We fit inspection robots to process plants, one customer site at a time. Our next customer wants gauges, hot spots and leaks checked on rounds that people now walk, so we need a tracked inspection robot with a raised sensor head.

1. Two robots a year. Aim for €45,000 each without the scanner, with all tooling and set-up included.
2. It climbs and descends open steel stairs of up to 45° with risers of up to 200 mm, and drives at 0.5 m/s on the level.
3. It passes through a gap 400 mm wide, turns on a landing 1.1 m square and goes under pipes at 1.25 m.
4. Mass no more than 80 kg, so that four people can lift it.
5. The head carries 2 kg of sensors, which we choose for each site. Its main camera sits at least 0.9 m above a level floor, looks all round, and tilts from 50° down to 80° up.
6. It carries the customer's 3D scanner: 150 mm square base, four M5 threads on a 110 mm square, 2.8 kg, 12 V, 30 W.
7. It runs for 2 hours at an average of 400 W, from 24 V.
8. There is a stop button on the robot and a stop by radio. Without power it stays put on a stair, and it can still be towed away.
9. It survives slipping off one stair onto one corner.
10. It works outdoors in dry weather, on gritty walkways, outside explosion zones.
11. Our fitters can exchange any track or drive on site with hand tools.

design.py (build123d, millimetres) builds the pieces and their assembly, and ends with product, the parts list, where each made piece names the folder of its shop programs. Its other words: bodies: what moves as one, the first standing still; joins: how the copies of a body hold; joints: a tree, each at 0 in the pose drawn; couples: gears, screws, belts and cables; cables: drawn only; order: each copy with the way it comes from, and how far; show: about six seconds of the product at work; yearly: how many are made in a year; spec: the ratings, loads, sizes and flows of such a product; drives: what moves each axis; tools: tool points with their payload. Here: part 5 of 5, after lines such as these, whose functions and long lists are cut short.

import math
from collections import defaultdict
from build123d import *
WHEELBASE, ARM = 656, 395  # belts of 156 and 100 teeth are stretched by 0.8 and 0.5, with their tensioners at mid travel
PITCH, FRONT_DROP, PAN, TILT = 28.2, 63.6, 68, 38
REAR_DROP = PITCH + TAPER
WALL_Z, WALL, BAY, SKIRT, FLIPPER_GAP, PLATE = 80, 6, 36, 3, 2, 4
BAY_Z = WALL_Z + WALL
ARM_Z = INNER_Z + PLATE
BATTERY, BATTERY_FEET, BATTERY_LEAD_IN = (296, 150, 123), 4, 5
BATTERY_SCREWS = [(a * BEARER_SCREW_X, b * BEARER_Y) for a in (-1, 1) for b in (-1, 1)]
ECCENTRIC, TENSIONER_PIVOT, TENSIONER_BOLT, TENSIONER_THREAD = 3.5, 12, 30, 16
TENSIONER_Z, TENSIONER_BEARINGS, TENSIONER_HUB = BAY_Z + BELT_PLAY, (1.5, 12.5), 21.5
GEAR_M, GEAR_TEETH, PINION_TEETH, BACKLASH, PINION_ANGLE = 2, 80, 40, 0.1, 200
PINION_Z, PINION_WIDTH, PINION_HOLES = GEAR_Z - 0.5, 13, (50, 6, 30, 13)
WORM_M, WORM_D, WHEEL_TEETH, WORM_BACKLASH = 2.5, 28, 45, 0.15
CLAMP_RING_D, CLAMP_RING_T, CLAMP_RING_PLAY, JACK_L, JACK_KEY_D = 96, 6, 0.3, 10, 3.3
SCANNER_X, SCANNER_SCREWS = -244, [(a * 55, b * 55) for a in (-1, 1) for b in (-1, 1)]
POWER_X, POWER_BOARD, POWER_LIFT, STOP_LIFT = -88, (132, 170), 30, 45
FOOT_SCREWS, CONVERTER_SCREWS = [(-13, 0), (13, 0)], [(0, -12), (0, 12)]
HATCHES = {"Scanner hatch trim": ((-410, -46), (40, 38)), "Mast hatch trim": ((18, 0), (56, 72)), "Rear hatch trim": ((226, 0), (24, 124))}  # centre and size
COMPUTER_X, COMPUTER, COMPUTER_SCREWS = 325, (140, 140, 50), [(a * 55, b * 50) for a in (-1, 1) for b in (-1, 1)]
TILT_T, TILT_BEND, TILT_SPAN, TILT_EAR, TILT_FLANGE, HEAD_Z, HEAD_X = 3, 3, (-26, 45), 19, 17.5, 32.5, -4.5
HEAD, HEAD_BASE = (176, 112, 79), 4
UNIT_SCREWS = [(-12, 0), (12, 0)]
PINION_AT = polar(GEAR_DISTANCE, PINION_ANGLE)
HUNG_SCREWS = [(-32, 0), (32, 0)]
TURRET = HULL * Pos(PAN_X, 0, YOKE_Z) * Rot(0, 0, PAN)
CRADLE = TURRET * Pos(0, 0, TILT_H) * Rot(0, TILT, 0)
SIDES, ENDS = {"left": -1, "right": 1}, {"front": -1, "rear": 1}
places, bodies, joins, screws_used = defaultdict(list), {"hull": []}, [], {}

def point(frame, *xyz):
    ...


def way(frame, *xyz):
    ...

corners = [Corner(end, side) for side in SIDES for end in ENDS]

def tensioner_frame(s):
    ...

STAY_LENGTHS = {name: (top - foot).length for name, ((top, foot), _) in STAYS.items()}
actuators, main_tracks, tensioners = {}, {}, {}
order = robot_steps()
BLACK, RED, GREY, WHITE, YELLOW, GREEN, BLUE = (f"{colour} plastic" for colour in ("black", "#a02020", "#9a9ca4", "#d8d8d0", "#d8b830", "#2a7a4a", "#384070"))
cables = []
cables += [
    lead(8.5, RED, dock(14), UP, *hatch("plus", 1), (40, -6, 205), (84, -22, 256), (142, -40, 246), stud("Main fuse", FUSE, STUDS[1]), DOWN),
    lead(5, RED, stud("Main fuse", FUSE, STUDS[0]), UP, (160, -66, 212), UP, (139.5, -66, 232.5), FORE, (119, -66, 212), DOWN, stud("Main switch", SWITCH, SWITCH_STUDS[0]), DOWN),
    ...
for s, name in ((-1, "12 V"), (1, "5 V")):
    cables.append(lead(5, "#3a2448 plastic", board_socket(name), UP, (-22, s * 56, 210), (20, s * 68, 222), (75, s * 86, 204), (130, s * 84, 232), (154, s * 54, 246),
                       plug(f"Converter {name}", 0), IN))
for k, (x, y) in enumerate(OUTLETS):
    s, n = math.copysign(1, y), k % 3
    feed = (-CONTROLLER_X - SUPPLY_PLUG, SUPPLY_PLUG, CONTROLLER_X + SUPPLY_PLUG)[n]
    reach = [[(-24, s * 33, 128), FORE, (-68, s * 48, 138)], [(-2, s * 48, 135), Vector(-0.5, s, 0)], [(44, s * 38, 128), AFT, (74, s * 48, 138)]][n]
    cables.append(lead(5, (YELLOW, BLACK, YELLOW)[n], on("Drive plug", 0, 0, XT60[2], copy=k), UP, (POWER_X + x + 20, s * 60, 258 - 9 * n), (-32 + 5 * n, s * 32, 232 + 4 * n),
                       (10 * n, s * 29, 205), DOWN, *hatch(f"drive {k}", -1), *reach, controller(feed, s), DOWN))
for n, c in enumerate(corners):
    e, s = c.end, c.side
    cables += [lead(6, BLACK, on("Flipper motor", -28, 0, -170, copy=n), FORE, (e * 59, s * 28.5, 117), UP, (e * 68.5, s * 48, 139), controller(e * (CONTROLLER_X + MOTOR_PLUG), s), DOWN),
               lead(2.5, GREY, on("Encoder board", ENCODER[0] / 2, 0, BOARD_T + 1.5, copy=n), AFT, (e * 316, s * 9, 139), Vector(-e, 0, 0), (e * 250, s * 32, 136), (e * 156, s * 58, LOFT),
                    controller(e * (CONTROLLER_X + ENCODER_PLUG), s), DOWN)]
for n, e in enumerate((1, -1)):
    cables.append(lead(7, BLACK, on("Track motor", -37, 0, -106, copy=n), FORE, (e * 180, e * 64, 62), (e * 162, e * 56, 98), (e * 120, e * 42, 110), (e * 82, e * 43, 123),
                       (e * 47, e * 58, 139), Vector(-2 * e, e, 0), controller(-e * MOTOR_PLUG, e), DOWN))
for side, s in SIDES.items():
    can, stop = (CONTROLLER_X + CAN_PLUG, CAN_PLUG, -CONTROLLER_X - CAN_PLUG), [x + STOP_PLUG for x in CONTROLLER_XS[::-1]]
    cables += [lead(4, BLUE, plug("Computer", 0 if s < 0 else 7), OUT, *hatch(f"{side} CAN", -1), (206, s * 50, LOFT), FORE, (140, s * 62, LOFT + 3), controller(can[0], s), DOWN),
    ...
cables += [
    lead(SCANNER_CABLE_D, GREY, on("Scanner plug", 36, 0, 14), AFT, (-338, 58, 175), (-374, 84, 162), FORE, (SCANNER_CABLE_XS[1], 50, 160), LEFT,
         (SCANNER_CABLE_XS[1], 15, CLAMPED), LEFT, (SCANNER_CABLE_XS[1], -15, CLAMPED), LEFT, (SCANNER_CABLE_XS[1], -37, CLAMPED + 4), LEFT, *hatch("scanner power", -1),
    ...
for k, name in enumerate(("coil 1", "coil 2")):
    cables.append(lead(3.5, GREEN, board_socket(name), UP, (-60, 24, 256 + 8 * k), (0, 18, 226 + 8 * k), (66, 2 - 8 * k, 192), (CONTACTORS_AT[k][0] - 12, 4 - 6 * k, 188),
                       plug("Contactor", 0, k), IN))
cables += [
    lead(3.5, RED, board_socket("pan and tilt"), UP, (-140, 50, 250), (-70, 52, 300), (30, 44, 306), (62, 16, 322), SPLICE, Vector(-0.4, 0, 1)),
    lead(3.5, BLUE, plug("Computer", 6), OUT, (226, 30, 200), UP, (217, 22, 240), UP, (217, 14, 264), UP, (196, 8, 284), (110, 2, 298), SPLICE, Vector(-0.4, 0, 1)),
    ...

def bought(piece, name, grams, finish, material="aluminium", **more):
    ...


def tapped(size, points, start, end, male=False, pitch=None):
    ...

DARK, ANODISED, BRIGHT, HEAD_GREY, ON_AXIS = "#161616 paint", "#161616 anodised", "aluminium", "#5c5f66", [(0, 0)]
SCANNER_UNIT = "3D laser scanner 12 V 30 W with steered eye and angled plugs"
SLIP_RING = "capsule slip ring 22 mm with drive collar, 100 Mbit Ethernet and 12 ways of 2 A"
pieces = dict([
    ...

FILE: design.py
    bought("Worm key", "parallel key DIN 6885 A 4x4x16", 1.9, "steel", "steel C45"),
    bought("Worm shim", "shim ring DIN 988 28x40x0.3", 1.5, "steel", "steel"),
    bought("Pinion washer", "shaft end washer 5.3x26x2", 8, "zinc steel", "steel"),
    bought("Lock washer", "wedge-lock washer pair M5, 5.4x9x1.8", 0.6, "zinc steel", "steel"),
    bought("Disc spring", "disc spring DIN 2093 B 80x41x3, 5.3 free, 9.5 kN at 3.8", 87, "blackened steel", "spring steel"),
    bought("Clutch ring", "spiral retaining ring without lugs for a DIN 471 40 groove, 1.7 thick", 6, "blackened steel", "spring steel", flexible=True),
    bought("Encoder washer", "nylon spacer washer 2.7x6x1", 0.03, WHITE, "PA6"),
    bought("Pan seal", "self-adhesive sponge rubber strip 3 x 2, closed cell", 2, "black rubber", "foam"),
    bought("Blanking plug", "blind grommet 10 for 3 wall", 0.8, "black rubber", "rubber EPDM"),
    bought("Slip ring", SLIP_RING, 35, BLACK, "ABS"), bought("Slip ring rotor", SLIP_RING, 3, BLACK, "ABS"),
    bought("Motor controller", "brushless servo controller 24 V 25 A, 50 A peak, CANopen, two-channel safe torque off, brake output with its own supply and a release input that works with the drive rail off", 190, BLUE),
    bought("Battery", "lithium-ion pack 24 V 40 Ah, 160 A, with protection board, thermistor, fuse, touch-proof docking socket and blind inserts", 7000, BLUE, "ABS",
           threads=tapped(5, BATTERY_SCREWS, -BATTERY_FEET, 10 - BATTERY_FEET)),
    bought("Battery dock", "blind-mate battery plug with floating contacts and hood, 2 x 160 A and 2 x 15 A for charging", 95, BLACK, "PA6-GF30"),
    bought("Main switch", "battery isolator switch 48 V 200 A", 150, "#5a1a20 plastic", "PA6-GF30", threads=tapped(4, FOOT_SCREWS, 0, 8)),
    bought("Main fuse", "bolt-down fuse 32 V 150 A in covered holder", 60, BLACK, "PA6-GF30", threads=tapped(4, FOOT_SCREWS, 0, 8)),
    bought("Contactor", "DC contactor 150 A with 3 A mirror contact, coil 24 V 6 W", 210, BLACK, "PA6-GF30", threads=tapped(4, FOOT_SCREWS, 0, 8)),
    bought("Safety relay", "two-channel safety relay 24 V 2 W with cross-short detection and monitored reset, 4 NO 8 A, 20 A inrush", 170, YELLOW, "PA6", threads=tapped(3, HUNG_SCREWS, 0, 6)),
    bought("Shunt regulator", "shunt regulator with braking resistor, clamps at 30.5 V, 400 W for 10 s", 200, DARK, threads=tapped(3, HUNG_SCREWS, 0, 6)),
    bought("Key switch", "key switch 16 mm, reset - 0 - release with spring return, 24 V 3 A", 25, "nickel", "zinc", threads=tapped(16, ON_AXIS, 0, -28, True, 1.5)),
    bought("Converter 12 V", "DC-DC converter 24 V to 12 V 200 W, fused", 320, DARK, threads=tapped(4, CONVERTER_SCREWS, 0, 8)),
    bought("Converter 5 V", "DC-DC converter 24 V to 5 V 100 W, fused", 280, DARK, threads=tapped(4, CONVERTER_SCREWS, 0, 8)),
    bought("Converter 24 V", "buck-boost DC-DC converter 9-36 V to 24 V 100 W, with blocking diode", 150, DARK, threads=tapped(4, CONVERTER_SCREWS, 0, 8)),
    bought("Computer", "fanless computer 12 V 35 W with three CAN ports and a watchdog relay", 1000, DARK, threads=tapped(4, COMPUTER_SCREWS, 0, 8)),
    bought("Router", "Wi-Fi router with gigabit switch 12 V 8 W", 220, DARK, threads=tapped(3, UNIT_SCREWS, 0, 6)),
    bought("Inertial unit", "inertial unit 5 V 0.5 W, USB", 30, "#d06018 paint", threads=tapped(3, UNIT_SCREWS, 0, 6)),
    bought("Rear camera", "driving camera 5 V 1 W, USB", 45, "#c8d4e8 plastic", "ABS", threads=tapped(3, UNIT_SCREWS, 0, 6)),
    bought("Nose camera", "M16 barrel camera 5 V 1 W, USB", 25, DARK, threads=tapped(16, ON_AXIS, 0, -22, True, 1.5)),
    bought("Charging socket", "M16 charging socket 2-pole 30 V 15 A with cap", 25, BLACK, "PA6", threads=tapped(16, ON_AXIS, 0, -22, True, 1.5)),
    bought("Stop button", "emergency stop mushroom switch 22 mm, 2 NC, 24 V 2 A", 45, "#b03028 plastic", "PA6", threads=tapped(22, ON_AXIS, 0, -40, True, 1.5)),
    bought("Lock nut M16", "lock nut M16x1.5", 2.8, "nickel", "brass", threads=tapped(16, ON_AXIS, 0, 3, pitch=1.5)),
    bought("Lock nut M22", "lock nut M22x1.5", 3, BLACK, "PA6", threads=tapped(22, ON_AXIS, 0, 5, pitch=1.5)),
    bought("Stop radio", "radio stop receiver card 24 V 0.5 W with two relay contacts", 15, "#3a9a78 plastic", "FR4"),
    bought("Drive plug", "XT60 board socket with plug, 60 A", 8, YELLOW, "PA6"),
    bought("Supply plug", "QS8 board socket with plug, 150 A", 42, BLACK, "PA6"),
    bought("Standoff", "hexagon standoff M3x30, female both ends", 5, "nickel", "brass", threads=tapped(3, ON_AXIS, 0, 8) + tapped(3, ON_AXIS, POWER_LIFT, POWER_LIFT - 8)),
    bought("Stacking standoff", "hexagon standoff M3x45, male and female", 8, "nickel", "brass",
           threads=tapped(3, ON_AXIS, 0, -6, True) + tapped(3, ON_AXIS, STOP_LIFT, STOP_LIFT - 8)),
    bought("Scanner", SCANNER_UNIT, 2300, "#e4e6ee paint", threads=tapped(5, SCANNER_SCREWS, 0, 10)),
    bought("Scanner turret", SCANNER_UNIT, 150, DARK), bought("Scanner eye", SCANNER_UNIT, 230, "#1c4c9c paint"),
    bought("Scanner dome", SCANNER_UNIT, 80, "#e4e6ee paint"), bought("Scanner plug", SCANNER_UNIT, 20, BLACK),
    bought("Zoom camera", "zoom block camera 12 V 4 W, Ethernet", 260, DARK, threads=tapped(3, UNIT_SCREWS, 0, 6)),
    bought("Thermal camera", "thermal camera core 320 x 240, 12 V 1.5 W, Ethernet", 90, DARK, threads=tapped(3, UNIT_SCREWS, 0, 6)),
    bought("Gas and sound sensor", "methane sensor with ultrasonic microphone 12 V 1 W, Ethernet", 40, GREY, "ABS", threads=tapped(3, UNIT_SCREWS, 0, 6)),
    bought("Head switch", "four-port Ethernet switch 12 V 1 W, which passes 12 V to its ports", 35, DARK, "ABS", threads=tapped(3, UNIT_SCREWS, 0, 6)),
    bought("Glass window", "glass window 30.8 x 2", 4, "clear", "glass"),
    bought("Germanium window", "germanium window 30.8 x 2", 8, "#30343c plastic", "glass"),
    bought("Eye bolt", "eye bolt M4x8, stainless", 4, "stainless steel", "stainless steel 304", threads=tapped(4, ON_AXIS, 0, -8, True)),
    bought("Grommet", "cable grommet 14 x 6 for 2.5 wall", 1, "black rubber", "rubber EPDM"),
    bought("Cover grommet", "open grommet 32 x 28 for 2 wall", 2, "black rubber", "rubber EPDM"),
    *[bought(name, f"slit cable entry plate {size[0]} x {size[1]} for 3 mm sheet", round(size[0] * size[1] / 300), "black rubber", "rubber EPDM") for name, (_, size) in HATCHES.items()],
    *[bought(name, f"coated wire rope 2 mm, {length:.0f} between eyes, with two rope locks", 11, "blackened steel", "stainless steel 304", flexible=True) for name, length in STAY_LENGTHS.items()],
    bought("Cable strap", "hook-and-loop cable strap 16 wide", 3, BLACK, "fabric"),
    *[(name, {"bought": f"{standard} M{size}x{length}", "finish": "stainless steel"}) for name, (standard, size, length) in screws_used.items()],
    *[(name, {"bought": standard, "finish": "stainless steel"}) for name, standard in (("Tapping screw", "TAPPING 2.9x13"), ("Nut M4", "ISO10511 M4"), ("Nut M5", "ISO7040 M5"))],
    ("Tensioner bolt", {"bought": f"ISO4017 M8x{TENSIONER_BOLT}", "finish": "stainless steel"}),
    ("Jack screw", {"bought": f"ISO4026 M4x{JACK_L}", "finish": "stainless steel"}),
    ("Carrier ring", {"bought": "ORING 50x1"}),
    ("Cap ring", {"bought": "ORING 88x2"}),
    ("Dowel", {"bought": "ISO2338 5x12"}),
    ("Encoder magnet", {"bought": "MAGNET 6x3"}),  # magnetised across its diameter
])


def hinge(name, on, frame, axis=(0, 0, 1), z=0, moves=None, **more):
    return {"name": name, "type": "hinge", "on": on, "moves": moves or name, "at": point(frame, 0, 0, z), "axis": way(frame, *axis), **more}


# Every hinge across the robot turns about +y, which lifts a flipper that points ahead and rolls the robot astern.
# Front and rear flippers share a plane, and the controller narrows the range of one while the other points inward; here each has its whole range
joints, couples, drives = [], [], []
for c in corners:
    across, side = (0, 0, c.side), c.name.split()[1]
    span = [FRONT_DROP - 120, FRONT_DROP + 120] if c.end < 0 else [round(REAR_DROP) - 90, round(REAR_DROP) + 270]
    wheel_joint = f"{side} track" if c.driven else c.wheel
    joints += [hinge(c.flipper, "hull", c.frame, across, ARM_Z, range=span), hinge(c.worm, "hull", c.worm_axis, (0, 0, c.inward * c.side)),
               hinge(wheel_joint, "hull", c.frame, across, BAY_Z, c.wheel), hinge(c.idler, c.flipper, c.arm * Pos(ARM, 0, 0), across, ARM_Z + BAY / 2)]
    couples += [{"follows": c.worm, "drive": c.flipper, "ratio": WHEEL_TEETH, "between": c.copies["worm set"]},
                {"follows": c.idler, "drive": wheel_joint, "between": c.copies["idler"] + c.copies["pulley"], "belt": c.copies["belt"][0]}]
    drives.append({"joint": c.flipper, "by": c.copies["motor"], "rated": 180, "peak": 220, "speed": 23, "brake": True})
    if c.driven:
        other = next(o for o in corners if o.side == c.side and o is not c)
        joints += [hinge(c.pinion, "hull", c.frame * Pos(*PINION_AT, 0), across, PINION_Z), hinge(f"{side} tensioner", "hull", tensioner_frame(c.side), across, TENSIONER_Z)]
        couples += [{"follows": c.pinion, "drive": wheel_joint, "ratio": -GEAR_TEETH / PINION_TEETH, "between": c.copies["pinion"] + c.copies["gear"]},
                    {"follows": other.wheel, "drive": wheel_joint, "between": other.copies["main pulley"] + c.copies["main pulley"], "belt": main_tracks[side]},
                    {"follows": f"{side} tensioner", "drive": wheel_joint, "between": tensioners[side] + c.copies["main pulley"], "belt": main_tracks[side], "crossed": True}]
        drives.append({"joint": wheel_joint, "by": c.copies["track motor"], "rated": 70, "peak": 100, "speed": 262, "brake": True})
joints += [hinge("pan", "hull", TURRET, moves="turret", range=[-180 - PAN, 180 - PAN]), hinge("tilt", "turret", CRADLE, (0, 1, 0), moves="head", range=[-60 - TILT, 90 - TILT])]
drives += [{"joint": name, "by": by, "rated": 5, "peak": 11, "speed": 60, "brake": True} for name, by in actuators.items()]


def both(end, angle):
    return {f"{end} {side} flipper": angle for side in SIDES}


product = {
    "name": "Tracked inspection robot with four flippers and a sensor mast",
    "yearly": 2,
    "pieces": pieces,
    "bodies": bodies,
    "joins": joins,
    "joints": joints,
    "couples": couples,
    "drives": drives,
    "tools": [{"on": "Head base-1", "at": point(CRADLE, HEAD_X, 0, HEAD_Z + HEAD[2] / 2), "payload_kg": 2}],
    "cables": cables,
    "order": order,
    "show": [
        {"move": {**both("front", 70), "pan": -PAN, "tilt": -TILT}, "seconds": 1},
        {"move": both("front", -33.3), "seconds": 1},
        {"move": both("rear", 196), "seconds": 1.3},
        {"move": {"left track": -240, "right track": -240}, "seconds": 1.2, "steady": True},
        {"move": {"pan": 60, "tilt": 10}, "seconds": 0.9},
        {"move": {"pan": -150, "tilt": -70}, "seconds": 1.1},
    ],
    "spec": {"grams": 80000, "volts": 24, "watts": 400, "run_hours": 2},
}
